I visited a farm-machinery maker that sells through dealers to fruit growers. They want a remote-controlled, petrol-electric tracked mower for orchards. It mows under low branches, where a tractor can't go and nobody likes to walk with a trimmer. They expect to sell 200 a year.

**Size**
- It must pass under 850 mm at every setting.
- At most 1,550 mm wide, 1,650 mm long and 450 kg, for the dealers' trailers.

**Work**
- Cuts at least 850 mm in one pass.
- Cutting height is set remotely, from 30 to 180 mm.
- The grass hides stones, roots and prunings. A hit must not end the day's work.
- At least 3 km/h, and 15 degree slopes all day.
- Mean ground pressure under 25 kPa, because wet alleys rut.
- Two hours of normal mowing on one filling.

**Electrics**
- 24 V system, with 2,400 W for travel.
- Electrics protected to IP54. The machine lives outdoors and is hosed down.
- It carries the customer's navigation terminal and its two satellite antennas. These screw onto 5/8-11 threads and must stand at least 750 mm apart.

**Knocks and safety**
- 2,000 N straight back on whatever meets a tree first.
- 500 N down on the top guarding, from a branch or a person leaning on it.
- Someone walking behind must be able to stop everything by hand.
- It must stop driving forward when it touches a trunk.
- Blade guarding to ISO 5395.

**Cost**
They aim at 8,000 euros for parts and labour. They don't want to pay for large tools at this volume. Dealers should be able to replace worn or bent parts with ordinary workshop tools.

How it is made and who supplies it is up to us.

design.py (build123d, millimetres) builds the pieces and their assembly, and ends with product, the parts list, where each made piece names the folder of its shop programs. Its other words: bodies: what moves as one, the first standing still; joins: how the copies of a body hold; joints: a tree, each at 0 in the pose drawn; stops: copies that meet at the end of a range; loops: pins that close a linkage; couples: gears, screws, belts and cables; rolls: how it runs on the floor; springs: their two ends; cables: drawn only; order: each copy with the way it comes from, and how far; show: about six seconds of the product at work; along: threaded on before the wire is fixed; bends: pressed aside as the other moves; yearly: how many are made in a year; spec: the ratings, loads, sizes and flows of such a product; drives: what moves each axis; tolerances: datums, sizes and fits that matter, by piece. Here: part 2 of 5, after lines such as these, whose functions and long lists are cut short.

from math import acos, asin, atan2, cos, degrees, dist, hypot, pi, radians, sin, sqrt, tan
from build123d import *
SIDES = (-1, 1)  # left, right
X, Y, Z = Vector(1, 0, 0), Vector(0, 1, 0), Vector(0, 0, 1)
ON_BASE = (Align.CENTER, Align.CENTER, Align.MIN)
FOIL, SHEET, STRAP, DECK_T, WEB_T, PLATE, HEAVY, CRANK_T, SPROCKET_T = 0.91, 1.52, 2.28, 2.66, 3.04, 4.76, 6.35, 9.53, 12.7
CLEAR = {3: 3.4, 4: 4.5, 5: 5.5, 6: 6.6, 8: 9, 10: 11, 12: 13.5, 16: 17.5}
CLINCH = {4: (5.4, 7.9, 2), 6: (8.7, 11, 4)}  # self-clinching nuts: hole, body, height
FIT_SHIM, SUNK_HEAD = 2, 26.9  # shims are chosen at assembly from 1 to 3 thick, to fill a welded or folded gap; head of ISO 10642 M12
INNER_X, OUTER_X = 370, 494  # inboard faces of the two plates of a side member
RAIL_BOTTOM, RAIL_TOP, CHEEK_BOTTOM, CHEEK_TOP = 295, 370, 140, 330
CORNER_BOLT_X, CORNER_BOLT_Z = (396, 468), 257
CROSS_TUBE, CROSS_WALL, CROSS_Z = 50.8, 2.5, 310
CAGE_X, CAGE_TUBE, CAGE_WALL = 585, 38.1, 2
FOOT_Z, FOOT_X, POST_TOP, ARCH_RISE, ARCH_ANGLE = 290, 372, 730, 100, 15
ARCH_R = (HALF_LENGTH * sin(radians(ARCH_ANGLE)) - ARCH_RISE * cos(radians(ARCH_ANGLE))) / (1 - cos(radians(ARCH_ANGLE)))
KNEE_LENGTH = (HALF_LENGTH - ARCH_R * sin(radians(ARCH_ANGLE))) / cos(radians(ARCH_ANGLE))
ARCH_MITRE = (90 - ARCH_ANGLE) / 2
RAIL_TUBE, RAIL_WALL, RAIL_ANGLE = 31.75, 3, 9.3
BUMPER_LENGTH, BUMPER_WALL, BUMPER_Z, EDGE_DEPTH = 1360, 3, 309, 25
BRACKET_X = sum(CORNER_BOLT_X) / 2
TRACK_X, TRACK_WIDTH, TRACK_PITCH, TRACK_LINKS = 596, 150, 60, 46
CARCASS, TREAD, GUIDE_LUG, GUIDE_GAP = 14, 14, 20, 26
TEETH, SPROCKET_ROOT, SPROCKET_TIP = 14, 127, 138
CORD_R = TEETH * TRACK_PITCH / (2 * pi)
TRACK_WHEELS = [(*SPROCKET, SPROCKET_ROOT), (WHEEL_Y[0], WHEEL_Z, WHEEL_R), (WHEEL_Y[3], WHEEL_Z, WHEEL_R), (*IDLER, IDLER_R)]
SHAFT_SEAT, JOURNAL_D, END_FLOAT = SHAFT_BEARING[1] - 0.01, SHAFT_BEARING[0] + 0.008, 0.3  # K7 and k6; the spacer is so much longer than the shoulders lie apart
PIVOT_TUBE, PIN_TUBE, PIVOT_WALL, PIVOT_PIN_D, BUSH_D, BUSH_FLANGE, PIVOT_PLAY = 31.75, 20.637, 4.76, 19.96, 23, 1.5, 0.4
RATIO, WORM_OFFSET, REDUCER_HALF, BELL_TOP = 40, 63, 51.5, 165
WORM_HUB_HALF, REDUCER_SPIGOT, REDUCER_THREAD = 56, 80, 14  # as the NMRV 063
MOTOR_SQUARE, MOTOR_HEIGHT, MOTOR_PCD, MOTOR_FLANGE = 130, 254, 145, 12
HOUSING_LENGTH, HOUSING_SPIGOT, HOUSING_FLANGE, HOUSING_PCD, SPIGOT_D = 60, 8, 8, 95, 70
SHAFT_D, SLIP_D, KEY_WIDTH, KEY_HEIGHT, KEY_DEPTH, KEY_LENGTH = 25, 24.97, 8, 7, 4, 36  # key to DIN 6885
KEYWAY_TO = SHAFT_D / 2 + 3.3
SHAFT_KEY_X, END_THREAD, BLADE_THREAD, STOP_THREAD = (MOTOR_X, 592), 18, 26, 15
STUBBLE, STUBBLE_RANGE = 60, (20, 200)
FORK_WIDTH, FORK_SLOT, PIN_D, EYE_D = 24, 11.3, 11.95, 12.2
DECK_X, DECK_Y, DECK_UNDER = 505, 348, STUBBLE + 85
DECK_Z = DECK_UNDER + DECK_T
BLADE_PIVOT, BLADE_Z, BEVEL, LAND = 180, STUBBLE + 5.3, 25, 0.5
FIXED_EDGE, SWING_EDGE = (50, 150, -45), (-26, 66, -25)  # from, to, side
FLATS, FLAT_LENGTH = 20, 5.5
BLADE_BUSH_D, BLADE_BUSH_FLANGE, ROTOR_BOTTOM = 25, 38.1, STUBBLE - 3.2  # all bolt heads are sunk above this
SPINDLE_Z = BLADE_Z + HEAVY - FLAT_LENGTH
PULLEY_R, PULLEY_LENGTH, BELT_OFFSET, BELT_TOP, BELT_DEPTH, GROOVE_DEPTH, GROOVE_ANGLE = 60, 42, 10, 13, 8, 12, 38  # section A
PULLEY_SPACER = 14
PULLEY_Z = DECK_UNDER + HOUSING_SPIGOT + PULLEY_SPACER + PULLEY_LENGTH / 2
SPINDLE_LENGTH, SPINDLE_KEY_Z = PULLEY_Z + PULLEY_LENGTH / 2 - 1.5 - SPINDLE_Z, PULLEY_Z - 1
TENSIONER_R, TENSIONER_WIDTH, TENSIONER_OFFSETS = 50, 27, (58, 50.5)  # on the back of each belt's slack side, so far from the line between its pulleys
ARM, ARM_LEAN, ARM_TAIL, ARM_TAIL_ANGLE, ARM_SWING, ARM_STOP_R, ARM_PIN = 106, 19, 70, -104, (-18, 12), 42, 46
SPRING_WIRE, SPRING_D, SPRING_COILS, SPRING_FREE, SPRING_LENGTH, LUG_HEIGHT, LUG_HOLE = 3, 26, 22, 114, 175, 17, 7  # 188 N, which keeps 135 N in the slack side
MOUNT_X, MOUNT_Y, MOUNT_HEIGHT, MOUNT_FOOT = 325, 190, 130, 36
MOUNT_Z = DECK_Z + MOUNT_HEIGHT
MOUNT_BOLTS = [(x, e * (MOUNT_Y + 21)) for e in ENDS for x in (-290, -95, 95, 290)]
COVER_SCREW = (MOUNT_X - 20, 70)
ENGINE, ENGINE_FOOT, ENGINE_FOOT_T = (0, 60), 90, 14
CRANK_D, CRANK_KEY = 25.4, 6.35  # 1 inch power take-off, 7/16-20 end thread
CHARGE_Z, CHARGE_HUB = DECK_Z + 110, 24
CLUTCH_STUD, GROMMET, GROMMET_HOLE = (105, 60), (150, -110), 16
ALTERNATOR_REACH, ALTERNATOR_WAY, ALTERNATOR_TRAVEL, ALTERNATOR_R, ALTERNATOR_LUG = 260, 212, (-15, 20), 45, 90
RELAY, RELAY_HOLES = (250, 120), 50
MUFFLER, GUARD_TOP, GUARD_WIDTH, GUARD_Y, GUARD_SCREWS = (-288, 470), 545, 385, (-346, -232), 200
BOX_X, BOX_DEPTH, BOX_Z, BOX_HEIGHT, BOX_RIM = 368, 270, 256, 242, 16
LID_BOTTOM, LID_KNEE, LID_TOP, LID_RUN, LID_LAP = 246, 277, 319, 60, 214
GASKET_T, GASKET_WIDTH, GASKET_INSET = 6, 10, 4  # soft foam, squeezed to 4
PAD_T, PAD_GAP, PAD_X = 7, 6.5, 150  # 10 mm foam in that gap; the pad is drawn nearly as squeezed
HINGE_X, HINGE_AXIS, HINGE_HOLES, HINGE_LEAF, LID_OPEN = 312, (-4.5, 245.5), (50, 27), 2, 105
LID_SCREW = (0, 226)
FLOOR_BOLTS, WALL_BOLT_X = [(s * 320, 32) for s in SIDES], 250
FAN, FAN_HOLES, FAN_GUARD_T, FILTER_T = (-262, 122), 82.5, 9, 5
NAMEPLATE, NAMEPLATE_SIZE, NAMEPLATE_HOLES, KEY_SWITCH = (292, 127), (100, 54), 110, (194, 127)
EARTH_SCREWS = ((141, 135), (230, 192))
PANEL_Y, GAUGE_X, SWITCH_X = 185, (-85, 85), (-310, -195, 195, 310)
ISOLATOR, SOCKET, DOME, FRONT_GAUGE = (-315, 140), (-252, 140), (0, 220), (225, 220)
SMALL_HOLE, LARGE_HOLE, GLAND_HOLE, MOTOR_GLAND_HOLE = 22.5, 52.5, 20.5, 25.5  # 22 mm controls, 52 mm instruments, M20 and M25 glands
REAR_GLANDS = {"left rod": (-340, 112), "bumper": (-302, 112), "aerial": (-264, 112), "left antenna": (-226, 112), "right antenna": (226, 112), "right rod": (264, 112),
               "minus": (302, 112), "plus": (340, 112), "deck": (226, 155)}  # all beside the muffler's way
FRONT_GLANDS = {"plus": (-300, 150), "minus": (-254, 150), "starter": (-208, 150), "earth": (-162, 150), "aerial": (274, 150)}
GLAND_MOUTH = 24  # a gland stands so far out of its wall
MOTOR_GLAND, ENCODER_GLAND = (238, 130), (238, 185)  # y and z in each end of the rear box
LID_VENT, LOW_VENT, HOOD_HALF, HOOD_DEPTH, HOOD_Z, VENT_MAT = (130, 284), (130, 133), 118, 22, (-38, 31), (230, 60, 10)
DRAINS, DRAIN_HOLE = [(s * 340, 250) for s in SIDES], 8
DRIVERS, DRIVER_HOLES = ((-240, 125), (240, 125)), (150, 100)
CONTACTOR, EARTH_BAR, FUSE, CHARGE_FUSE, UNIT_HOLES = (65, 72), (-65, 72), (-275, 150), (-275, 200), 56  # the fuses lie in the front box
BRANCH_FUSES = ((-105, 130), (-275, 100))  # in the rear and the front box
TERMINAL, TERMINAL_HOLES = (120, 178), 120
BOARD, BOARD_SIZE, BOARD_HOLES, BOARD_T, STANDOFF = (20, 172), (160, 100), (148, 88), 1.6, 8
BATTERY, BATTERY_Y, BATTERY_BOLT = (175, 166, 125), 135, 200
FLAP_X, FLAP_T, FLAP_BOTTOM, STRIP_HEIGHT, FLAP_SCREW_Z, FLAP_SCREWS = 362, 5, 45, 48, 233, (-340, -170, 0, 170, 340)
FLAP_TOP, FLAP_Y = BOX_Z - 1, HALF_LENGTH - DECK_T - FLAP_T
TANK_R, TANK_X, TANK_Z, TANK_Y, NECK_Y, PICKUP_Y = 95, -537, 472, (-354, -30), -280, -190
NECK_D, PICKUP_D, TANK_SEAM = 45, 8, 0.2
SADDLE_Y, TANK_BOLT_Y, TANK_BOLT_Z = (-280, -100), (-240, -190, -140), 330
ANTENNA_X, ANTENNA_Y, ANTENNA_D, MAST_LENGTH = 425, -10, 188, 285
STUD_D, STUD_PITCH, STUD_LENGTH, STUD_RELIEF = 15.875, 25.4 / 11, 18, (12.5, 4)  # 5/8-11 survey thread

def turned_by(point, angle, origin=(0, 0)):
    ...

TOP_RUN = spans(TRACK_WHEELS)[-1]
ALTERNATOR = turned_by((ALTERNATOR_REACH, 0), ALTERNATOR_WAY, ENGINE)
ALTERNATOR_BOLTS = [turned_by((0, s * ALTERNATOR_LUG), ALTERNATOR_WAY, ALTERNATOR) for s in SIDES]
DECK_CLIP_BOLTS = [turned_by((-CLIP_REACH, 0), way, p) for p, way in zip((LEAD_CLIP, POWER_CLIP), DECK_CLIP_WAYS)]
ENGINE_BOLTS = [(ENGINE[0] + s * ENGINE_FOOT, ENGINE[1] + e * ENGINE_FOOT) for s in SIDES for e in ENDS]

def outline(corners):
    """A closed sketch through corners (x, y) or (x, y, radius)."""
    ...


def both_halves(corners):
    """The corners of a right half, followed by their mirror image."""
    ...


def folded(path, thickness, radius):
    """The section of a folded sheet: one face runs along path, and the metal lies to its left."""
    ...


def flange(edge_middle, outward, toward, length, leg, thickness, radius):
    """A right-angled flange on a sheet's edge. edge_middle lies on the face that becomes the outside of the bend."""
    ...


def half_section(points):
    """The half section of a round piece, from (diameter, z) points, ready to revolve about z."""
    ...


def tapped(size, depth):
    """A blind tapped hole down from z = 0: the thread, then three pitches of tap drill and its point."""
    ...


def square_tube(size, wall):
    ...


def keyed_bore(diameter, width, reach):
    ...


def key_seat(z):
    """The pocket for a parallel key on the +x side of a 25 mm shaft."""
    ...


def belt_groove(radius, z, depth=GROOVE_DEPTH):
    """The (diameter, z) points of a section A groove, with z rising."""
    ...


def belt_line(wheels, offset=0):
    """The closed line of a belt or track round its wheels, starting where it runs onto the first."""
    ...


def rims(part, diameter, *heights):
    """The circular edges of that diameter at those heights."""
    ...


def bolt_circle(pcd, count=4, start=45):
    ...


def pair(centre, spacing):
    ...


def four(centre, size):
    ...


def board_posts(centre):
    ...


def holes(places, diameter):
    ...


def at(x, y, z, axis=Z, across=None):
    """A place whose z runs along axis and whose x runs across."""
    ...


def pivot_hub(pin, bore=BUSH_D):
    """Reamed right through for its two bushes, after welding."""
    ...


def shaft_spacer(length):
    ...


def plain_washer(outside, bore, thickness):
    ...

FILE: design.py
def make_engine_mount():
    """A hat section over the belts. Origin on the deck."""
    toe = MOUNT_Y + MOUNT_FOOT
    with BuildPart() as mount:
        extrude(Plane.YZ * folded([(toe, PLATE), (MOUNT_Y, PLATE), (MOUNT_Y, MOUNT_HEIGHT), (-MOUNT_Y, MOUNT_HEIGHT), (-MOUNT_Y, PLATE), (-toe, PLATE)], PLATE, PLATE), MOUNT_X, both=True)
        with BuildSketch():
            add(holes([ENGINE], 90) + holes([ALTERNATOR], 2 * ALTERNATOR_R + 6))
            add(holes([*MOUNT_BOLTS, *ENGINE_BOLTS, CLUTCH_STUD], CLEAR[8]))
            add(holes(pair(RELAY, RELAY_HOLES), CLEAR[5]))
            add(holes(DECK_CLIP_BOLTS, CLEAR[6]))
            add(holes([GROMMET], GROMMET_HOLE))  # for the clutch's lead
            with Locations(*[turned_by((sum(ALTERNATOR_TRAVEL) / 2, 0), ALTERNATOR_WAY, p) for p in ALTERNATOR_BOLTS]):
                SlotCenterToCenter(ALTERNATOR_TRAVEL[1] - ALTERNATOR_TRAVEL[0], CLEAR[8], rotation=ALTERNATOR_WAY)
        extrude(amount=MOUNT_HEIGHT, mode=Mode.SUBTRACT)
        with BuildSketch(Plane.XZ):
            add(holes(pair((0, COVER_SCREW[1]), 2 * COVER_SCREW[0]), CLINCH[6][0]))
            with Locations((0, MOUNT_HEIGHT / 2)), GridLocations(20, 0, 23, 1):
                SlotOverall(70, 8, rotation=90)  # cooling for clutch and belts
        extrude(amount=toe, both=True, mode=Mode.SUBTRACT)
    return mount.part


def make_belt_cover():
    """Origin on the deck, at the end of the engine mount."""
    half = MOUNT_Y + SHEET
    with BuildPart() as cover:
        extrude(Plane.XY.offset(12) * folded([(-36, -half), (2 * SHEET, -half), (2 * SHEET, half), (-36, half)], SHEET, SHEET), MOUNT_HEIGHT - 12)
        extrude(Plane.XZ * holes([(COVER_SCREW[0] - MOUNT_X, COVER_SCREW[1])], CLEAR[6]), half, both=True, mode=Mode.SUBTRACT)
    return cover.part


def make_spindle():
    """Up from its blade end."""
    seat = DECK_UNDER - HOUSING_LENGTH - SPINDLE_Z
    top = seat + HOUSING_LENGTH + HOUSING_SPIGOT
    with BuildPart() as spindle:
        revolve(half_section([(0, 0), (SHAFT_D, 0), (SHAFT_D, FLAT_LENGTH), (38.1, FLAT_LENGTH), (38.1, seat - 2), (32, seat - 2), (32, seat), (JOURNAL_D, seat), (JOURNAL_D, top + 1), (SLIP_D, top + 2), (SLIP_D, SPINDLE_LENGTH), (0, SPINDLE_LENGTH)]), Axis.Z)
        chamfer(rims(spindle, SLIP_D, SPINDLE_LENGTH) + rims(spindle, SHAFT_D, 0), 0.8)
        with Locations(*[(0, s * (FLATS / 2 + 5), 0) for s in SIDES]):
            Box(SHAFT_D, 10, FLAT_LENGTH, align=ON_BASE, mode=Mode.SUBTRACT)
        with Locations(at(0, 0, SPINDLE_LENGTH)):
            add(tapped(10, END_THREAD), mode=Mode.SUBTRACT)
        with Locations(at(0, 0, 0, -Z)):
            add(tapped(12, BLADE_THREAD), mode=Mode.SUBTRACT)
        add(key_seat(SPINDLE_KEY_Z - SPINDLE_Z), mode=Mode.SUBTRACT)
    return spindle.part


def make_spindle_pulley():
    """Its groove lies off the middle: turned over, it takes the other belt."""
    half, low, high = PULLEY_LENGTH / 2, BELT_OFFSET - 10, BELT_OFFSET + 10
    with BuildPart() as pulley:
        revolve(half_section([(SHAFT_D, -half), (45, -half), (45, low), (2 * PULLEY_R, low), *belt_groove(PULLEY_R, BELT_OFFSET), (2 * PULLEY_R, high), (45, high), (45, half), (SHAFT_D, half)]), Axis.Z)
        chamfer(rims(pulley, 2 * PULLEY_R, low, high) + rims(pulley, 45, -half, half) + rims(pulley, SHAFT_D, -half, half), 0.5)
        extrude(keyed_bore(SHAFT_D - 1, KEY_WIDTH, KEYWAY_TO), half, both=True, mode=Mode.SUBTRACT)
    return pulley.part


def make_pulley_spacer():
    """Stands on the upper bearing's inner ring, under the pulley."""
    return shaft_spacer(PULLEY_SPACER)


def make_charge_pulley():
    half = CHARGE_HUB / 2
    with BuildPart() as pulley:
        revolve(half_section([(CRANK_D, -half), (45, -half), (45, -10), (2 * PULLEY_R, -10), *belt_groove(PULLEY_R, 0), (2 * PULLEY_R, 10), (45, 10), (45, half), (CRANK_D, half)]), Axis.Z)
        chamfer(rims(pulley, 2 * PULLEY_R, -10, 10) + rims(pulley, CRANK_D, -half, half), 0.5)
        extrude(keyed_bore(CRANK_D - 1, CRANK_KEY, KEYWAY_TO), half, both=True, mode=Mode.SUBTRACT)
    return pulley.part


def make_tensioner_arm():
    """Origin on its pivot, in its top face; the idler stands on +x. The ends of the slot stop it when the belt is off."""
    short = degrees((CLEAR[8] - 8) / 2 / ARM_STOP_R)
    tail = [(*turned_by(p[:2], ARM_TAIL_ANGLE), p[2]) for p in ((-20, -22, 18), (ARM_TAIL + 13, -27, 12), (ARM_TAIL + 13, 24, 12), (ARM_STOP_R - 12, 27, 12))]
    with BuildPart() as arm:
        with BuildSketch():
            add(outline([*tail, (ARM + 14, -14, 13), (ARM + 14, 14, 13)]))
            Circle(PIVOT_TUBE / 2 + 0.15, mode=Mode.SUBTRACT)
            add(holes([(ARM, 0)], 10), mode=Mode.SUBTRACT)
            with BuildLine(mode=Mode.PRIVATE) as way:
                CenterArc((0, 0), ARM_STOP_R, ARM_TAIL_ANGLE - ARM_SWING[1] + short, ARM_SWING[1] - ARM_SWING[0] - 2 * short)
            SlotArc(way.edge(), CLEAR[8], mode=Mode.SUBTRACT)
        extrude(amount=-CRANK_T)
    return arm.part


def make_arm_hub():
    return pivot_hub(ARM_PIN)


def make_arm_pin():
    with BuildPart() as pin:
        Cylinder(PIVOT_PIN_D / 2, ARM_PIN)
        Hole(PIN_TUBE / 2 - PIVOT_WALL)
        chamfer(rims(pin, PIVOT_PIN_D, -ARM_PIN / 2, ARM_PIN / 2), 0.8)
    return pin.part


def make_tensioner_spacer():
    """Lifts the left idler to the upper belt."""
    return plain_washer(PIN_TUBE, PIN_TUBE - 2 * PIVOT_WALL, 2 * BELT_OFFSET)


def make_spring_lug():
    """Origin in its hole; the spring leaves toward +x."""
    with BuildPart() as lug:
        extrude(outline([(-16, -LUG_HEIGHT), (10, -LUG_HEIGHT), (10, 10, 9), (-10, 10, 9)]), PLATE / 2, both=True)
        Hole(LUG_HOLE / 2)
    return lug.part


def make_tensioner_spring():
    """Up from the tip of one hook."""
    with BuildPart() as spring:
        with Locations((0, 0, SPRING_LENGTH / 2)):
            Cylinder(SPRING_D / 2, SPRING_LENGTH - 40)
            Hole(SPRING_D / 2 - SPRING_WIRE, SPRING_LENGTH)
        with Locations(*[at(0, 0, z, Y) for z in (SPRING_D / 2, SPRING_LENGTH - SPRING_D / 2)]):
            Torus((SPRING_D - SPRING_WIRE) / 2, SPRING_WIRE / 2)
    return spring.part


def cutting_edge(start, end, side):
    """The wedge that is ground off the top of an edge which faces -y."""
    wedge = outline([(side - 1, LAND - tan(radians(BEVEL))), (side + 20, LAND + 20 * tan(radians(BEVEL))), (side - 1, 12)])
    return extrude(Plane.YZ.offset(start - 1) * wedge, end - start + 2, mode=Mode.PRIVATE)


def fixed_blade_blank():
    start, end, side = FIXED_EDGE
    arm = [(start, -30), (start, side), (end, side), (end, -30), (BLADE_PIVOT + 26, -30, 24), (BLADE_PIVOT + 26, 30, 24)]
    with BuildPart() as blank:
        with BuildSketch() as bar:
            add(outline(arm + [(-c[0], -c[1], *c[2:]) for c in arm]))
            add(holes(pair((0, 0), 2 * BLADE_PIVOT), 12.3), mode=Mode.SUBTRACT)
        extrude(amount=HEAVY)
        with BuildSketch():
            Circle(SHAFT_D / 2 + 0.15)
            Rectangle(2 * SHAFT_D, FLATS + 0.3, mode=Mode.INTERSECT)
        extrude(amount=HEAVY, mode=Mode.SUBTRACT)
    return blank.part


def make_fixed_blade():
    with BuildPart() as blade:
        add(fixed_blade_blank())
        with PolarLocations(0, 2):
            add(cutting_edge(*FIXED_EDGE), mode=Mode.SUBTRACT)
    return blade.part


def swing_blade_blank():
    start, end, side = SWING_EDGE
    with BuildPart() as blank:
        extrude(outline([(start, side), (end, side), (end, -side, 8), (start, -side, 18)]), PLATE)
        Hole(BLADE_BUSH_D / 2 + 0.2)
    return blank.part


def make_swing_blade():
    with BuildPart() as blade:
        add(swing_blade_blank())
        add(cutting_edge(*SWING_EDGE), mode=Mode.SUBTRACT)
    return blade.part


def countersunk(outside):
    """A round piece under the fixed blade (z = 0), with the head of an M12 screw sunk in its underside."""
    bottom = ROTOR_BOTTOM - BLADE_Z
    return revolve(half_section([(12.2, 0), *outside, (outside[-1][0], bottom), (SUNK_HEAD, bottom), (12.2, bottom + (SUNK_HEAD - 12.2) / 2)]), Axis.Z, mode=Mode.PRIVATE)


def make_blade_bush():
    """Clamped to the fixed blade; the swinging blade runs on it."""
    neck = STUBBLE - 0.2 - BLADE_Z
    with BuildPart() as bush:
        add(countersunk([(BLADE_BUSH_D, 0), (BLADE_BUSH_D, neck), (BLADE_BUSH_FLANGE, neck)]))
        chamfer(rims(bush, BLADE_BUSH_D, 0), 0.4)
    return bush.part


def make_blade_washer():
    with BuildPart() as washer:
        add(countersunk([(50.8, 0)]))
        chamfer(rims(washer, 50.8, ROTOR_BOTTOM - BLADE_Z), 3)
    return washer.part


def make_muffler_guard():
    """Origin on its top, over the muffler's axis."""
    rear, front = (y - MUFFLER[0] for y in GUARD_Y)
    with BuildPart() as guard:
        extrude(Plane.YZ * folded([(front, 0), (rear, 0), (rear, -110)], SHEET, SHEET), GUARD_WIDTH / 2, both=True)
        extrude(holes(pair((0, 0), GUARD_SCREWS), CLEAR[6]), -SHEET, mode=Mode.SUBTRACT)
    return guard.part


# ---------------------------------------------------------------- cage and bumper


def make_cage_arch():
    """Origin at the centre of its curve; it bows toward +y."""
    start = Plane(origin=(0, 0, 0), x_dir=(*turned_by((1, 0), 90 - ARCH_ANGLE), 0), z_dir=(*turned_by((0, -1), 90 - ARCH_ANGLE), 0))
    with BuildPart() as arch:
        revolve(start * Pos(ARCH_R - CAGE_TUBE / 2, 0) * square_tube(CAGE_TUBE, CAGE_WALL), Axis.Z, 2 * ARCH_ANGLE)
    return arch.part


def make_cage_knee():
    # A rolled tube can't be mitred on the saw, so each mitre is a short piece that is butt welded on and ground flush
    with BuildPart() as knee:
        extrude(Plane.YZ * square_tube(CAGE_TUBE, CAGE_WALL), KNEE_LENGTH + 1)
        split(bisect_by=Plane((KNEE_LENGTH, 0, CAGE_TUBE / 2), z_dir=(-cos(radians(ARCH_MITRE)), 0, sin(radians(ARCH_MITRE)))))
    return knee.part


def cage_post(hand):
    """Up from the foot's underside. +x is outboard; its arch leaves toward hand times y."""
    half, height = CAGE_TUBE / 2, POST_TOP - FOOT_Z
    with BuildPart() as post:
        extrude(square_tube(CAGE_TUBE, CAGE_WALL), height + 1)
        split(bisect_by=Plane((0, 0, half), z_dir=(1, 0, 1)))
        split(bisect_by=Plane((0, -hand * half, height), z_dir=(0, -hand * sin(radians(ARCH_MITRE)), -cos(radians(ARCH_MITRE)))))
    return post.part


def make_cage_post():
    return cage_post(1)


def make_opposite_cage_post():
    return cage_post(-1)


def make_cage_foot():
    """Along x from its open inboard end."""
    length = CAGE_X - FOOT_X
    with BuildPart() as foot:
        extrude(Plane.YZ * square_tube(CAGE_TUBE, CAGE_WALL), length + 1)
        split(bisect_by=Plane((length - CAGE_TUBE / 2, 0, 0), z_dir=(-1, 0, -1)))
    return foot.part


def make_cage_tab():
    """Hangs from a foot behind the corner plate."""
    with BuildPart() as tab:
        extrude(outline(both_halves([(54, CORNER_BOLT_Z - 20, 8), (54, FOOT_Z)])), PLATE / 2, both=True)
        with Locations(*[(x - BRACKET_X, CORNER_BOLT_Z) for x in CORNER_BOLT_X]):
            Hole(CLEAR[10] / 2)
    return tab.part


def make_cage_rail():
    with BuildPart() as rail:
        extrude(Plane.YZ * square_tube(RAIL_TUBE, RAIL_WALL), CAGE_X - CAGE_TUBE, both=True)
        extrude(holes([(0, 0)], 4), -RAIL_TUBE, mode=Mode.SUBTRACT)  # weld vent
    return rail.part


def make_bumper():
    with BuildPart() as bumper:
        extrude(Plane.YZ * square_tube(RAIL_TUBE, BUMPER_WALL), BUMPER_LENGTH / 2, both=True)
    return bumper.part


def make_bumper_bracket():
    """z = 0 is the face on the corner plate."""
    with BuildPart() as bracket:
        extrude(outline(both_halves([(54, CORNER_BOLT_Z - 17, 8), (54, BUMPER_Z + 15, 4)])), -PLATE)
        with Locations(*[(x - BRACKET_X, CORNER_BOLT_Z) for x in CORNER_BOLT_X]):
            Hole(CLEAR[10] / 2)
    return bracket.part


# ---------------------------------------------------------------- boxes, lids and flaps


def hinge_holes(leaf):
    """Where the screws of the lower (-1) or upper (1) leaves stand."""
    return [p for s in SIDES for p in pair((s * HINGE_X, HINGE_AXIS[1] + leaf * HINGE_HOLES[1] / 2), HINGE_HOLES[0])]


def box_wall(openings):
    """The outer face and both ends, with a rim for the gasket."""
    bend = 2 * SHEET
    top = BOX_HEIGHT - bend
    with BuildPart() as wall:
        extrude(folded([(-BOX_X, BOX_DEPTH), (-BOX_X, 0), (BOX_X, 0), (BOX_X, BOX_DEPTH)], SHEET, SHEET), top)
        add(flange((0, 0, top), Z, Y, 2 * (BOX_X - BOX_RIM - 1.5), BOX_RIM, SHEET, SHEET))
        for side in SIDES:
            add(flange((side * BOX_X, BOX_DEPTH / 2 + 1, top), Z, -side * X, BOX_DEPTH - 8, BOX_RIM, SHEET, SHEET))
        for places, diameter in [(hinge_holes(-1), CLEAR[4]), *openings]:
            extrude(Plane.XZ * holes(places, diameter), -SHEET, mode=Mode.SUBTRACT)
    return wall.part


def make_hinge_doubler():
    """Welded inside the wall, it spreads the load of the hinge's stop. Origin between the screws."""
    with BuildPart() as doubler:
        with BuildSketch():
            with Locations((0, -16.5)):
                RectangleRounded(90, 46, 4)
            add(holes(pair((0, 0), HINGE_HOLES[0]), CLINCH[4][0]), mode=Mode.SUBTRACT)
        extrude(amount=-STRAP)
    return doubler.part


def make_rear_box_wall():
    with BuildPart() as wall:
        add(box_wall([([FAN], 90), (four(FAN, (FAN_HOLES, FAN_HOLES)) + pair(NAMEPLATE, NAMEPLATE_HOLES), CLEAR[4]), (EARTH_SCREWS, CLEAR[6]), ([KEY_SWITCH], SMALL_HOLE)]))
        extrude(Plane.YZ * (holes([MOTOR_GLAND], MOTOR_GLAND_HOLE) + holes([ENCODER_GLAND], GLAND_HOLE)), BOX_X, both=True, mode=Mode.SUBTRACT)
    return wall.part


def make_front_box_wall():
    return box_wall([([ISOLATOR], LARGE_HOLE), ([SOCKET], SMALL_HOLE)])


def vent_slots(centre):
    with BuildSketch() as slots:
        with Locations(centre), GridLocations(14, 0, 16, 1):
            SlotOverall(50, 5, rotation=90)
    return slots.sketch


def box_floor(in_floor, in_wall, glands):
    """The floor, with two drain holes, and the inner wall, with a rim for the gasket."""
    half, top, inside = BOX_X - SHEET, BOX_HEIGHT - 2 * SHEET, Plane.XZ.offset(-BOX_DEPTH)
    with BuildPart() as floor:
        extrude(Plane.YZ * folded([(SHEET, 0), (BOX_DEPTH, 0), (BOX_DEPTH, top)], SHEET, SHEET), half, both=True)
        add(flange((0, BOX_DEPTH, top), Z, -Y, 2 * (BOX_X - BOX_RIM - 0.3), BOX_RIM, SHEET, SHEET))
        with BuildSketch():
            with Locations(*pair((0, SHEET), 2 * half)):
                Rectangle(4, 4, rotation=45)
        extrude(amount=SHEET, mode=Mode.SUBTRACT)
        for places, diameter in [(FLOOR_BOLTS, CLEAR[8]), (DRAINS, DRAIN_HOLE), *in_floor]:
            extrude(holes(places, diameter), SHEET, mode=Mode.SUBTRACT)
        for places, diameter in [(pair((0, CROSS_Z - BOX_Z), 2 * WALL_BOLT_X), CLEAR[8]), (glands, GLAND_HOLE), ([LID_SCREW], CLINCH[6][0]), *in_wall]:
            extrude(inside * holes(places, diameter), SHEET, mode=Mode.SUBTRACT)
    return floor.part


FLOOR_SCREWS = [p for d in DRIVERS for p in four(d, DRIVER_HOLES)] + [p for u in (CONTACTOR, EARTH_BAR, BRANCH_FUSES[0]) for p in pair(u, UNIT_HOLES)]
FUSE_SCREWS = [p for u in (FUSE, CHARGE_FUSE, BRANCH_FUSES[1]) for p in pair(u, UNIT_HOLES)]


def make_rear_box_floor():
    return box_floor([(FLOOR_SCREWS, CLEAR[5]), (board_posts(BOARD), 4.2)], [(pair(TERMINAL, TERMINAL_HOLES), CLEAR[5])], REAR_GLANDS.values())


def make_front_box_floor():
    with BuildPart() as floor:
        add(box_floor([(pair((0, BATTERY_Y), 2 * BATTERY_BOLT), CLEAR[8]), (FUSE_SCREWS, CLEAR[5])], [], FRONT_GLANDS.values()))
        extrude(Plane.XZ.offset(-BOX_DEPTH) * vent_slots(LOW_VENT), SHEET, mode=Mode.SUBTRACT)  # air for the batteries enters here
    return floor.part


def lid(openings):
    back = BOX_DEPTH + SHEET
    with BuildPart() as shell:
        extrude(Plane.YZ * folded([(back, LID_LAP), (back, LID_TOP), (LID_RUN, LID_TOP), (0, LID_KNEE), (0, LID_BOTTOM), (BOX_RIM - 1, LID_BOTTOM)], SHEET, SHEET), BOX_X, both=True)
        extrude(Plane.XZ * holes(hinge_holes(1), CLEAR[4]), -SHEET, mode=Mode.SUBTRACT)
        extrude(Plane.XZ.offset(-back) * holes([LID_SCREW], 7.5), SHEET, mode=Mode.SUBTRACT)
        extrude(Plane.XZ.offset(-back) * vent_slots(LID_VENT), SHEET, mode=Mode.SUBTRACT)  # the fan's air and the batteries' gas leave here
        for places, diameter in openings:
            extrude(Plane.XY.offset(LID_TOP) * holes(places, diameter), -SHEET, mode=Mode.SUBTRACT)
    return shell.part


def make_rear_lid():
    return lid([([(x, PANEL_Y) for x in GAUGE_X], LARGE_HOLE), ([(x, PANEL_Y) for x in (0, *SWITCH_X)], SMALL_HOLE)])


def make_front_lid():
    return lid([([FRONT_GAUGE], LARGE_HOLE), ([DOME], SMALL_HOLE)])


def lid_end(hand):
    """Its lower edge is folded inward, toward hand times z, and lies on the gasket."""
    slope, low = atan2(LID_TOP - LID_KNEE, LID_RUN), LID_BOTTOM + 2 * SHEET
    knee, run = LID_KNEE - SHEET * tan((pi / 2 - slope) / 2), LID_RUN + SHEET * tan(slope / 2)
    with BuildPart() as end:
        extrude(outline([(SHEET, low), (BOX_DEPTH, low), (BOX_DEPTH, LID_TOP - SHEET, 2), (run, LID_TOP - SHEET, 2), (SHEET, knee, 2)]), SHEET / 2, both=True)
        add(flange(((BOX_DEPTH + BOX_RIM) / 2, low, -hand * SHEET / 2), -Y, hand * Z, BOX_DEPTH - BOX_RIM - 2, BOX_RIM, SHEET, SHEET))
    return end.part


def make_lid_end():
    return lid_end(1)


def make_opposite_lid_end():
    return lid_end(-1)


def make_lid_rail():
    """Welded inside the lid's inner face, between its ends; it lies on the gasket."""
    with BuildPart() as rail:
        Box(2 * (BOX_X - BOX_RIM - 0.2), BOX_RIM, SHEET, align=(Align.CENTER, Align.MAX, Align.MIN))
    return rail.part


def make_vent_hood():
    """Open only below; it keeps rain out of the slots, and a lid is lifted by it. Origin in the middle of the slots."""
    top = HOOD_Z[1] - 2 * SHEET
    with BuildPart() as hood:
        extrude(Plane.XY.offset(HOOD_Z[0]) * folded([(HOOD_HALF, 0), (HOOD_HALF, HOOD_DEPTH), (-HOOD_HALF, HOOD_DEPTH), (-HOOD_HALF, 0)], SHEET, SHEET), top - HOOD_Z[0])
        add(flange((0, HOOD_DEPTH, top), Z, -Y, 2 * (HOOD_HALF - 2 * SHEET - 1), HOOD_DEPTH, SHEET, SHEET))
    return hood.part


def make_lid_gasket():
    """A closed ring."""
    with BuildPart() as gasket:
        with BuildSketch():
            with Locations((0, BOX_DEPTH / 2)):
                for inset, mode in ((GASKET_INSET, Mode.ADD), (GASKET_INSET + GASKET_WIDTH, Mode.SUBTRACT)):
                    RectangleRounded(2 * (BOX_X - inset), BOX_DEPTH - 2 * inset, 3, mode=mode)
        extrude(amount=GASKET_T)
    return gasket.part


def make_nameplate():
    with BuildPart() as plate:
        with BuildSketch():
            RectangleRounded(*NAMEPLATE_SIZE, 3)
            SlotCenterToCenter(NAMEPLATE_HOLES, 10)
            add(holes(pair((0, 0), NAMEPLATE_HOLES), CLEAR[4]), mode=Mode.SUBTRACT)
        extrude(amount=FOIL)
    return plate.part


def make_battery_tray():
    half = BATTERY[1] / 2 + SHEET + 0.3
    with BuildPart() as tray:
        extrude(Plane.YZ * folded([(-half, 25), (-half, 0), (half, 0), (half, 25)], SHEET, SHEET), BATTERY_BOLT + 20, both=True)
        extrude(holes(pair((0, 0), 2 * BATTERY_BOLT), CLEAR[8]), SHEET, mode=Mode.SUBTRACT)
    return tray.part


def make_battery_strap():
    half, top, toe = BATTERY[0] + STRAP + 0.3, BATTERY[2] + PAD_GAP + STRAP, BATTERY_BOLT + 16
    with BuildPart() as strap:
        extrude(Plane.XZ * folded([(toe, STRAP), (half, STRAP), (half, top), (-half, top), (-half, STRAP), (-toe, STRAP)], STRAP, 2), 20, both=True)
        extrude(holes(pair((0, 0), 2 * BATTERY_BOLT), CLEAR[8]), STRAP, mode=Mode.SUBTRACT)
    return strap.part


def flap_sheet(height, thickness):
    """Origin on the row of screws."""
    with BuildPart() as sheet:
        with BuildSketch():
            with Locations((0, FLAP_TOP - FLAP_SCREW_Z - height / 2)):
                RectangleRounded(2 * FLAP_X, height, 3)
            add(holes([(x, 0) for x in FLAP_SCREWS], CLEAR[6]), mode=Mode.SUBTRACT)
        extrude(amount=thickness)
    return sheet.part


def make_flap():
    return flap_sheet(FLAP_TOP - FLAP_BOTTOM, FLAP_T)


def make_flap_strip():
    return flap_sheet(STRIP_HEIGHT, DECK_T)


def make_controller_board():
    with BuildPart() as board:
        with BuildSketch():
            RectangleRounded(*BOARD_SIZE, 3)
            add(holes(board_posts((0, 0)), 3.2), mode=Mode.SUBTRACT)
        extrude(amount=BOARD_T)
    return board.part


# ---------------------------------------------------------------- tank and antenna masts


def make_tank_shell():
    """Along +y from its rear end; the welded seam lies underneath."""
    length = TANK_Y[1] - TANK_Y[0]
    with BuildPart() as shell:
        with BuildSketch(Plane.XZ):
            Circle(TANK_R)
            Circle(TANK_R - SHEET, mode=Mode.SUBTRACT)
            Rectangle(TANK_SEAM, 2 * TANK_R, align=(Align.CENTER, Align.MAX), mode=Mode.SUBTRACT)
        extrude(amount=-length)
        for y, diameter in ((NECK_Y, NECK_D + 1), (PICKUP_Y, PICKUP_D + 0.4)):
            extrude(holes([(0, y - TANK_Y[0])], diameter), TANK_R, mode=Mode.SUBTRACT)
    return shell.part


def make_tank_end():
    with BuildPart() as end:
        Cylinder(TANK_R - SHEET - 0.1, SHEET)
    return end.part


def make_tank_saddle():
    """Origin on the tank's axis; +x is inboard."""
    foot, low, rail = -TANK_X - OUTER_X - 2 * PLATE, TANK_BOLT_Z - 25 - TANK_Z, RAIL_TOP + 3 - TANK_Z
    with BuildPart() as saddle:
        with BuildSketch():
            add(outline([(foot, low), (foot, rail), (70, rail, 10), (86, -48), (0, 0), (0, -TANK_R - 5), (20, -TANK_R - 12, 8), (21, low, 4)]))
            Circle(TANK_R, mode=Mode.SUBTRACT)
        extrude(amount=WEB_T / 2, both=True)
    return saddle.part


def make_tank_foot():
    with BuildPart() as foot:
        with BuildSketch():
            with Locations((sum(SADDLE_Y) / 2, 5)):
                RectangleRounded(SADDLE_Y[1] - SADDLE_Y[0] + 30, 66, 5)
            add(holes([(y, 0) for y in TANK_BOLT_Y], CLEAR[8]), mode=Mode.SUBTRACT)
        extrude(amount=PLATE / 2, both=True)
    return foot.part


def make_antenna_mast():
    (relief_d, relief), top = STUD_RELIEF, MAST_LENGTH + STUD_LENGTH
    with BuildPart() as mast:
        revolve(half_section([(0, 0), (19.05, 0), (19.05, MAST_LENGTH), (relief_d, MAST_LENGTH), (relief_d, MAST_LENGTH + relief), (STUD_D, MAST_LENGTH + relief), (STUD_D, top), (0, top)]), Axis.Z)
        chamfer(rims(mast, STUD_D, top), 1.5)
        with Locations(at(0, 0, 0, -Z)):
            add(tapped(10, END_THREAD), mode=Mode.SUBTRACT)
    return mast.part

# ---------------------------------------------------------------- bought units


def make_track():
    """Seen from the right, in the machine's y and z. Windows take the sprocket's teeth, two rows of lugs guide the wheels."""
    cord = CORD_R - SPROCKET_ROOT
    line, half = belt_line(TRACK_WHEELS, cord), TRACK_WIDTH / 2
    first = radians(180 - TOP_RUN[2] % 360) * CORD_R / line.length

    def stations(shift):
        spots = [(first + (k + shift) / TRACK_LINKS) % 1 for k in range(TRACK_LINKS)]
        return [Plane(line @ u, x_dir=line % u, z_dir=(line % u).cross(Z)).offset(-cord).location for u in spots]

    def tread(side):
        bar = outline([(0, side * 10), (27, side * 10), (21, side * 36), (2, side * half), (-25, side * half), (-6, side * 36)])
        return extrude(Plane.XY.offset(CARCASS - 6) * bar, TREAD + 7, taper=9, mode=Mode.PRIVATE)

    def guide(side):
        foot = outline([(x, side * y) for x, y in ((-13, GUIDE_GAP / 2), (13, GUIDE_GAP / 2), (13, GUIDE_GAP / 2 + 19), (-13, GUIDE_GAP / 2 + 19))])
        return extrude(Plane.XY.offset(2) * Rot(180, 0, 0) * foot, GUIDE_LUG + 2, taper=12, mode=Mode.PRIVATE)

    with BuildPart() as track:
        with BuildSketch():
            add(Face(belt_line(TRACK_WHEELS, CARCASS)))
            add(Face(belt_line(TRACK_WHEELS)), mode=Mode.SUBTRACT)
        extrude(amount=half, both=True)
        lugs = [(tread(-1), 0), (tread(1), 0.5), (guide(-1), 0.5), (guide(1), 0.5)]
        add([place * lug for lug, shift in lugs for place in stations(shift)])
        extrude(Face(belt_line(TRACK_WHEELS, CARCASS + TREAD)), TRACK_WIDTH, both=True, mode=Mode.INTERSECT)
        with Locations(*stations(0)):
            Box(32, 16, 2 * CARCASS + 4, mode=Mode.SUBTRACT)
    return track.part


def v_belt(wheels):
    line, root = belt_line(wheels), BELT_TOP / 2 - BELT_DEPTH * tan(radians(GROOVE_ANGLE / 2))
    section = outline([(0, -BELT_TOP / 2), (0, BELT_TOP / 2), (-BELT_DEPTH, root), (-BELT_DEPTH, -root)])
    with BuildPart() as belt:
        sweep(Plane(line @ 0, x_dir=(line % 0).cross(Z), z_dir=line % 0) * section, line)
    return belt.part


def make_reducer():
    """Seen from the right, origin on the output's axis. Each face has an 80 mm spigot and four M8; the bell takes a 130 mm servo flange."""
    bell = Plane((-WORM_OFFSET, BELL_TOP, 0), x_dir=X, z_dir=Y)
    with BuildPart() as case:
        with BuildSketch():
            with Locations((-15, 0)):
                RectangleRounded(174, 144, 14)
        extrude(amount=REDUCER_HALF - 11.5, both=True)
        Cylinder(58, 2 * REDUCER_HALF)
        Cylinder(REDUCER_SPIGOT / 2, 2 * REDUCER_HALF + 6)
        with BuildSketch(bell):
            RectangleRounded(MOTOR_SQUARE, MOTOR_SQUARE, 8)
        extrude(amount=-14)
        extrude(bell * holes([(0, 0)], 72), 70 - BELL_TOP)
        Cylinder(51.5, 32, mode=Mode.SUBTRACT)
        Hole(20.1)
        for diameter, depth in ((110.05, 4), (32.2, BELL_TOP - 55), (25.2, BELL_TOP + 60)):
            extrude(bell * holes([(0, 0)], diameter), -depth, mode=Mode.SUBTRACT)
        extrude(bell.offset(-BELL_TOP - 48) * holes([(0, 0)], 40.2), -12, mode=Mode.SUBTRACT)
        extrude(bell * holes(bolt_circle(MOTOR_PCD), 8), -14, mode=Mode.SUBTRACT)
        for side in SIDES:
            extrude(Plane.XY.offset(side * REDUCER_HALF) * holes(bolt_circle(HOUSING_PCD), 8), -side * REDUCER_THREAD, mode=Mode.SUBTRACT)
    return case.part


def make_worm_wheel():
    half = WORM_HUB_HALF
    with BuildPart() as wheel:
        revolve(half_section([(0, -half), (33, -half), (33, 2 - half), (40, 2 - half), (40, -15.8), (100, -15.8), (100, 15.8), (40, 15.8), (40, half - 2), (33, half - 2), (33, half), (0, half)]), Axis.Z)
        extrude(keyed_bore(SHAFT_D, KEY_WIDTH, KEYWAY_TO), half, both=True, mode=Mode.SUBTRACT)
    return wheel.part


def make_worm():
    """Down from the bell's face."""
    with BuildPart() as worm:
        revolve(half_section([(0, -5), (32, -5), (32, 55.2 - BELL_TOP), (25, 55.2 - BELL_TOP), (25, -BELL_TOP - 48.2), (40, -BELL_TOP - 48.2), (40, -BELL_TOP - 59.8), (0, -BELL_TOP - 59.8)]), Axis.Z)
        extrude(keyed_bore(19, 6, 12.3), -39, mode=Mode.SUBTRACT)
    return worm.part


MOTOR_PLUGS = ((0, 180), (0, 215))  # power and encoder sockets, on the side toward the engine


def make_motor():
    half = MOTOR_SQUARE / 2
    with BuildPart() as motor:
        with BuildSketch():
            RectangleRounded(MOTOR_SQUARE, MOTOR_SQUARE, 8)
            add(holes(bolt_circle(MOTOR_PCD), CLEAR[8]), mode=Mode.SUBTRACT)
        extrude(amount=MOTOR_FLANGE)
        extrude(holes([(0, 0)], 110), -3.5)
        with BuildSketch(Plane.XY.offset(MOTOR_FLANGE)) as frame:
            RectangleRounded(MOTOR_SQUARE, MOTOR_SQUARE, 36)
            add(holes(bolt_circle(MOTOR_PCD + 4), 24), mode=Mode.SUBTRACT)
        extrude(amount=MOTOR_HEIGHT - MOTOR_FLANGE - 22)
        with BuildSketch(Plane.XY.offset(MOTOR_HEIGHT - 22)):
            Circle(half - 3)
        extrude(amount=22)
        fillet(motor.edges().group_by(Axis.Z)[-1], 9)
        extrude(Plane.XZ * holes(MOTOR_PLUGS, 26), -half - 18)
        revolve(half_section([(0, -4), (25.2, -4), (25.2, 20), (76, 20), (76, 150), (25.2, 150), (25.2, 220), (0, 220)]), Axis.Z, mode=Mode.SUBTRACT)
    return motor.part


def make_motor_rotor():
    with BuildPart() as rotor:
        revolve(half_section([(0, -38), (18.98, -38), (18.98, -4), (25, -4), (25, 20.2), (75, 20.2), (75, 149.8), (25, 149.8), (25, 219), (0, 219)]), Axis.Z)
        with Locations((9, 0, -22)):
            Box(6, 6, 28)
    return rotor.part


def clevis_end(depth, length):
    """A slotted end round a pin along x at the origin; its body lies toward +z."""
    with BuildPart() as end:
        with Locations((0, 0, -14)):
            Box(FORK_WIDTH, FORK_WIDTH, length + 14, align=ON_BASE)
        fillet(end.edges().filter_by(Axis.X).group_by(Axis.Z)[0], 10)
        Box(FORK_SLOT, 2 * FORK_WIDTH, 2 * depth, mode=Mode.SUBTRACT)
        extrude(Plane.YZ * holes([(0, 0)], 12), FORK_WIDTH, both=True, mode=Mode.SUBTRACT)
    return end.part


def make_push_rod_case():
    with BuildPart() as case:
        add(clevis_end(28, 32))
        with BuildSketch(Plane.XY.offset(32)):
            with Locations((0, 23)):
                SlotOverall(92, 46, rotation=90)
        extrude(amount=34)
        extrude(Plane.XY.offset(66) * holes([(0, 0)], 36), 168)
        extrude(Plane.XY.offset(66) * holes([(0, 46)], 44), 105)
        extrude(Plane.XY.offset(66) * holes([(0, 0)], 24.1), 168, mode=Mode.SUBTRACT)
    return case.part


def make_push_rod():
    with BuildPart() as rod:
        add(clevis_end(26, 32))
        extrude(Plane.XY.offset(32) * holes([(0, 0)], 24), 168)
    return rod.part


def make_clevis():
    with BuildPart() as clevis:
        add(clevis_end(48, 60))
        extrude(Plane.XY.offset(60) * holes([(0, 0)], 20), 12)
        extrude(Plane.XY.offset(48) * holes([(0, 0)], 12), 24, mode=Mode.SUBTRACT)
    return clevis.part


def make_clevis_pin():
    groove = FORK_WIDTH + 0.4
    with BuildPart() as pin:
        revolve(half_section([(0, -3), (17, -3), (17, 0), (PIN_D, 0), (PIN_D, groove), (9, groove), (9, groove + 1.15), (PIN_D, groove + 1.15), (PIN_D, groove + 3), (PIN_D - 1.6, groove + 3.8), (0, groove + 3.8)]), Axis.Z)
    return pin.part


def make_pivot_bush():
    with BuildPart() as bush:
        revolve(half_section([(20.02, BUSH_FLANGE), (30, BUSH_FLANGE), (30, 0), (BUSH_D + 0.05, 0), (BUSH_D + 0.05, -20), (20.02, -20)]), Axis.Z)
    return bush.part


def parallel_key(length, width, height):
    """Lies along z, with its seat on x = 0."""
    with BuildPart() as key:
        with BuildSketch(Plane((0, 0, 0), x_dir=Z, z_dir=X)):
            SlotOverall(length, width)
        extrude(amount=height)
    return key.part


CRANK_KEY_SEAT, CRANK_KEY_Z, CRANK_KEY_LENGTH = 9.1, -55, 90
CRANK_SHOULDER, CRANK_END = CHARGE_Z + CHARGE_HUB / 2 - MOUNT_Z, DECK_Z + 22 - MOUNT_Z
STARTER, ENGINE_FILTER = (130, 65), (150, -266, 250)
FUEL_FILTER, FUEL_INLET, FUEL_PIPE, FILTER_BARB, PICKUP_REACH, HOSE_LAP = (-300, -120, 255), (-160, 275), 10, 44, 40, 20


def make_engine_block():
    """Origin on the mounting face; four feet on a 10 inch circle, the cylinder toward the rear."""
    with BuildPart() as block:
        with BuildSketch():
            Circle(85)
            for turn in (45, 135):
                SlotCenterToCenter(2 * hypot(ENGINE_FOOT, ENGINE_FOOT), 30, rotation=turn)
            add(holes(four((0, 0), (2 * ENGINE_FOOT, 2 * ENGINE_FOOT)), CLEAR[8]), mode=Mode.SUBTRACT)
        extrude(amount=ENGINE_FOOT_T)
        revolve(half_section([(0, ENGINE_FOOT_T), (170, ENGINE_FOOT_T), (224, 50, 20), (224, 200), (0, 200)]), Axis.Z)
        with Locations((0, -180, 125)):
            Box(120, 200, 110)
            with GridLocations(0, 14, 1, 9):
                Box(165, 4, 140)
        extrude(Plane.XY.offset(70) * holes([STARTER], 76), 130)
        extrude(Plane.XZ.offset(270) * holes([(0, 165)], 34), ENGINE[1] - MUFFLER[0] - 270 - 51)
        revolve(half_section([(0, 0), (35.2, 0), (35.2, 30), (150, 30), (150, 160), (35.2, 160), (35.2, 200), (0, 200)]), Axis.Z, mode=Mode.SUBTRACT)
    return block.part


def make_engine_shroud():
    with BuildPart() as shroud:
        with BuildSketch(Plane.XY.offset(200)):
            add(outline(both_halves([(178, -275, 45), (190, 190, 170)])))
        extrude(amount=105)
        fillet(shroud.edges().group_by(Axis.Z)[-1], 28)
        revolve(half_section([(0, 305), (250, 305), (236, 326, 6), (0, 330)]), Axis.Z)
        for diameter in (80, 120, 160, 200):  # fan grille
            with BuildSketch(Plane.XY.offset(300)):
                Circle(diameter / 2 + 6)
                Circle(diameter / 2 - 6, mode=Mode.SUBTRACT)
                with PolarLocations(0, 4):
                    Rectangle(300, 8, rotation=22.5, mode=Mode.SUBTRACT)
                    Rectangle(300, 8, rotation=67.5, mode=Mode.SUBTRACT)
            extrude(amount=40, mode=Mode.SUBTRACT)
        extrude(Plane.XY.offset(200) * holes([(0, 0)], 290), 100, mode=Mode.SUBTRACT)
        extrude(Plane.XY.offset(ENGINE_FILTER[2]) * holes([ENGINE_FILTER[:2]], 50), 60, mode=Mode.SUBTRACT)
        extrude(Plane.YZ.offset(FUEL_INLET[0]) * holes([(FUEL_FILTER[1], FUEL_INLET[1])], FUEL_PIPE), -40, mode=Mode.SUBTRACT)
    return shroud.part


def make_engine_filter():
    with BuildPart() as bowl:
        Cylinder(18, 55, align=ON_BASE)
        fillet(bowl.edges().group_by(Axis.Z)[-1], 5)
    return bowl.part


def make_fuel_filter():
    """A bowl with a barb toward the rear, on the steel pipe to the engine's fuel pump."""
    run, rise = FUEL_INLET[0] - FUEL_FILTER[0], FUEL_INLET[1] - FUEL_FILTER[2]
    with BuildPart() as bowl:
        with BuildLine(Plane.XZ):
            FilletPolyline((0, 0), (run - 65, 0), (run - 40, rise), (run, rise), radius=20)
        with BuildSketch(Plane.YZ):
            Circle(FUEL_PIPE / 2)
        sweep()
        revolve(half_section([(0, -28), (36, -28, 6), (36, 6), (42, 6), (42, 18, 4), (0, 18)]), Axis.Z)
        extrude(Plane.XZ * holes([(0, 0)], PICKUP_D), FILTER_BARB)
    return bowl.part


def make_muffler():
    """Along x; two tapped posts carry the guard, whose screws take a high-temperature thread lock."""
    top = GUARD_TOP - SHEET - MUFFLER[1]
    with BuildPart() as muffler:
        Cylinder(50, 320, rotation=(0, 90, 0))
        fillet(muffler.edges().filter_by(GeomType.CIRCLE), 12)
        extrude(Plane.XZ * holes([(0, MOUNT_Z + 165 - MUFFLER[1])], 34), -51)
        extrude(Plane.YZ.offset(150) * holes([(0, 20)], 28), 60)
        extrude(holes(pair((0, 0), GUARD_SCREWS), 16), top)
        extrude(Plane.XY.offset(top) * holes(pair((0, 0), GUARD_SCREWS), 6), -14, mode=Mode.SUBTRACT)
    return muffler.part


def make_crankshaft():
    with BuildPart() as crank:
        revolve(half_section([(11.11, CRANK_END), (CRANK_D - 0.03, CRANK_END), (CRANK_D - 0.03, CRANK_SHOULDER), (35, CRANK_SHOULDER), (35, 30.2), (140, 30.2), (140, 159.8), (35, 159.8), (35, 205), (270, 205), (270, 290), (0, 290),
                              (0, CRANK_END + 28), (11.11, CRANK_END + 28)]), Axis.Z)
        with Locations((CRANK_KEY_SEAT, 0, CRANK_KEY_Z)):
            add(parallel_key(CRANK_KEY_LENGTH + 0.2, CRANK_KEY, CRANK_KEY), mode=Mode.SUBTRACT)
    return crank.part


def make_clutch_pulley():
    """Rotor, armature and two-groove pulley, drawn engaged. Origin between the grooves."""
    top = CHARGE_Z - CHARGE_HUB / 2 - PULLEY_Z
    with BuildPart() as clutch:
        revolve(half_section([(0, -20), (2 * PULLEY_R, -20), *belt_groove(PULLEY_R, -BELT_OFFSET), *belt_groove(PULLEY_R, BELT_OFFSET), (2 * PULLEY_R, 22), (150, 22), (150, 33), (45, 33), (45, top - 2), (60, top - 2), (60, top), (0, top)]), Axis.Z)
        extrude(keyed_bore(CRANK_D, CRANK_KEY, KEYWAY_TO), top, both=True, mode=Mode.SUBTRACT)
    return clutch.part


def make_clutch_coil():
    """Its tab floats on a stud, which only keeps it from turning."""
    stud = CLUTCH_STUD[0] - ENGINE[0]
    with BuildPart() as coil:
        revolve(half_section([(45.1, 33.2), (150, 33.2), (150, 55.4), (45.1, 55.4)]), Axis.Z)
        with BuildSketch(Plane.XY.offset(48)):
            with Locations((stud - 12, 0)):
                SlotOverall(52, 28)
            with Locations((stud, 0)):
                SlotOverall(13, CLEAR[8], mode=Mode.SUBTRACT)
        extrude(amount=4)
    return coil.part


def make_tensioner_hub():
    top = TENSIONER_WIDTH
    with BuildPart() as hub:
        revolve(half_section([(10.2, 0), (24, 0), (24, 1.3), (20, 1.3), (20, top - 1.3), (24, top - 1.3), (24, top), (10.2, top)]), Axis.Z)
    return hub.part


def make_tensioner_wheel():
    rim = [(20.1, 12), (46, 12), (46, 1.5), (2 * TENSIONER_R - 5, 1.5), (2 * TENSIONER_R - 5, 12), (2 * TENSIONER_R, 12)]
    with BuildPart() as wheel:
        revolve(half_section([(d, TENSIONER_WIDTH / 2 + s * z) for s in SIDES for d, z in rim[::s]]), Axis.Z)
    return wheel.part


def make_alternator():
    with BuildPart() as case:
        with BuildSketch():
            SlotCenterToCenter(2 * ALTERNATOR_LUG, 26, rotation=90)
            add(holes([(0, s * ALTERNATOR_LUG) for s in SIDES], CLEAR[8]), mode=Mode.SUBTRACT)
        extrude(amount=ENGINE_FOOT_T)
        revolve(half_section([(0, 0), (142, 0), (142, 115), (122, 140, 8), (0, 140)]), Axis.Z)
        with Locations((0, 0, 90)), PolarLocations(71, 18):
            Box(10, 7, 36, mode=Mode.SUBTRACT)
        extrude(Plane.XY.offset(140) * holes([(0, 0)], 12), 14)
        revolve(half_section([(0, 0), (17.1, 0), (17.1, 20), (90, 20), (90, 100), (0, 100)]), Axis.Z, mode=Mode.SUBTRACT)
    return case.part


def make_alternator_rotor():
    groove, rim = CHARGE_Z - MOUNT_Z, 2 * ALTERNATOR_R
    with BuildPart() as rotor:
        revolve(half_section([(0, groove - 10), (rim, groove - 10), *belt_groove(ALTERNATOR_R, groove), (rim, groove + 10), (17, groove + 10), (17, 20.2), (89, 20.2), (89, 99.8), (0, 99.8)]), Axis.Z)
    return rotor.part


def electric_unit(size, screws, studs=(), fins=0):
    """A case with M5 holes in its base and terminal studs on top."""
    with BuildPart() as unit:
        with BuildSketch():
            RectangleRounded(size[0], size[1], 5)
        extrude(amount=size[2])
        if studs:
            extrude(Plane.XY.offset(size[2]) * holes(studs, 12), 10)
        if fins:
            with Locations((0, size[1] / 4, size[2])), GridLocations(10, 0, fins, 1):
                Box(5, size[1] / 2 - 10, 20, mode=Mode.SUBTRACT)
        extrude(holes(screws, 5), 11, mode=Mode.SUBTRACT)
    return unit.part


DRIVER_SIZE, CONTACTOR_SIZE, FUSE_SIZE, BAR_SIZE, RELAY_SIZE, TERMINAL_SIZE = (180, 130, 55), (72, 56, 70), (84, 36, 30), (84, 28, 22), (66, 44, 48), (150, 64, 40)
BRANCH_SIZE = (70, 24, 22)
DRIVER_STUDS = [(x, -40) for x in (-60, -30, 0, 30, 60)]


def make_servo_driver():
    return electric_unit(DRIVER_SIZE, four((0, 0), DRIVER_HOLES), DRIVER_STUDS, 15)


def make_contactor():
    return electric_unit(CONTACTOR_SIZE, pair((0, 0), UNIT_HOLES), pair((0, 0), 36))


def make_main_fuse():
    return electric_unit(FUSE_SIZE, pair((0, 0), UNIT_HOLES), pair((0, 0), 50))


def make_branch_fuse():
    return electric_unit(BRANCH_SIZE, pair((0, 0), UNIT_HOLES), pair((0, 0), 30))


def make_earth_bar():
    return electric_unit(BAR_SIZE, pair((0, 0), UNIT_HOLES), [(-28, 0), (0, 0), (28, 0)])


def make_starter_relay():
    return electric_unit(RELAY_SIZE, pair((0, 0), RELAY_HOLES), pair((0, 0), 30))


def make_navigation_terminal():
    return electric_unit(TERMINAL_SIZE, pair((0, 0), TERMINAL_HOLES), [(-50, 0), (-17, 0), (17, 0), (50, 0)])


BATTERY_POSTS = pair((0, -55), 100)


def make_battery():
    with BuildPart() as battery:
        with BuildSketch():
            RectangleRounded(BATTERY[0], BATTERY[1], 6)
        extrude(amount=BATTERY[2])
        fillet(battery.edges().filter_by(Axis.Z, reverse=True), 3)
        extrude(Plane.XY.offset(BATTERY[2]) * holes(BATTERY_POSTS, 16), 6)
    return battery.part


def make_fan():
    with BuildPart() as fan:
        with BuildSketch():
            RectangleRounded(92, 92, 5)
            Circle(44, mode=Mode.SUBTRACT)
            Circle(18)
            with PolarLocations(30, 7):
                Rectangle(31, 12, rotation=15)
            add(holes(four((0, 0), (FAN_HOLES, FAN_HOLES)), CLEAR[4]), mode=Mode.SUBTRACT)
        extrude(amount=25)
    return fan.part


def make_fan_guard():
    with BuildPart() as guard:
        with BuildSketch():
            Circle(66)
            for radius in (45, 37, 29):
                Circle(radius, mode=Mode.SUBTRACT)
                Circle(radius - 4)
            for turn in (45, 135):
                Rectangle(100, 5, rotation=turn)
            add(holes(four((0, 0), (FAN_HOLES, FAN_HOLES)), CLEAR[4]), mode=Mode.SUBTRACT)
        extrude(amount=FAN_GUARD_T)
        extrude(holes([(0, 0)], 98), FILTER_T, mode=Mode.SUBTRACT)
        revolve(half_section([(0, FAN_GUARD_T), (40, FAN_GUARD_T), (34, FAN_GUARD_T + 3), (0, FAN_GUARD_T + 4)]), Axis.Z)
    return guard.part


def panel_unit(barrel, depth, head):
    """A control for a round hole: its threaded barrel runs down from the panel's face, its head is (diameter, z) points."""
    with BuildPart() as unit:
        revolve(half_section([(0, -depth), (barrel, -depth), (barrel, 0), *head]), Axis.Z)
    return unit.part


def make_stop_button():
    return panel_unit(22, 45, [(30, 0), (30, 20), (36, 36), (62, 38), (62, 54, 7), (0, 58)])


def make_panel_switch():
    return panel_unit(22, 40, [(58, 0), (54, 9, 3), (34, 9), (32, 12), (0, 13)])


def make_gauge():
    return panel_unit(52, 40, [(66, 0), (62, 10, 3), (50, 10), (48, 7), (0, 7)])


def make_key_switch():
    return panel_unit(22, 40, [(30, 0), (28, 6), (16, 6), (15, 9), (0, 9)])


def make_dome_aerial():
    return panel_unit(22, 20, [(92, 0), (92, 14), (84, 58, 38), (0, 60)])


def make_isolator():
    with BuildPart() as isolator:
        add(panel_unit(52, 50, [(64, 0), (60, 10), (0, 10)]))
        with Locations((0, 0, 10)):
            Box(12, 48, 16, align=ON_BASE)
    return isolator.part


def make_charging_socket():
    with BuildPart() as socket:
        with BuildSketch():
            RectangleRounded(50, 54, 5)
        extrude(amount=10)
        with Locations((0, 0, 10)):
            Box(50, 4, 4, mode=Mode.SUBTRACT)
        extrude(holes([(0, 0)], 22), -35)
    return socket.part


def cable_gland(thread, bore):
    with BuildPart() as gland:
        with BuildSketch():
            RegularPolygon(thread / 2 + 2, 6, major_radius=False)
        extrude(amount=5)
        revolve(half_section([(0, -10), (thread, -10), (thread, 5), (thread + 4, 7), (thread + 4, 19), (bore + 4, GLAND_MOUTH), (0, GLAND_MOUTH)]), Axis.Z)
        Hole(bore / 2)
    return gland.part


def ring_nut(thread, flats, height):
    with BuildPart() as nut:
        with BuildSketch():
            RegularPolygon(flats / 2, 6, major_radius=False)
            Circle(thread / 2, mode=Mode.SUBTRACT)
        extrude(amount=height)
    return nut.part
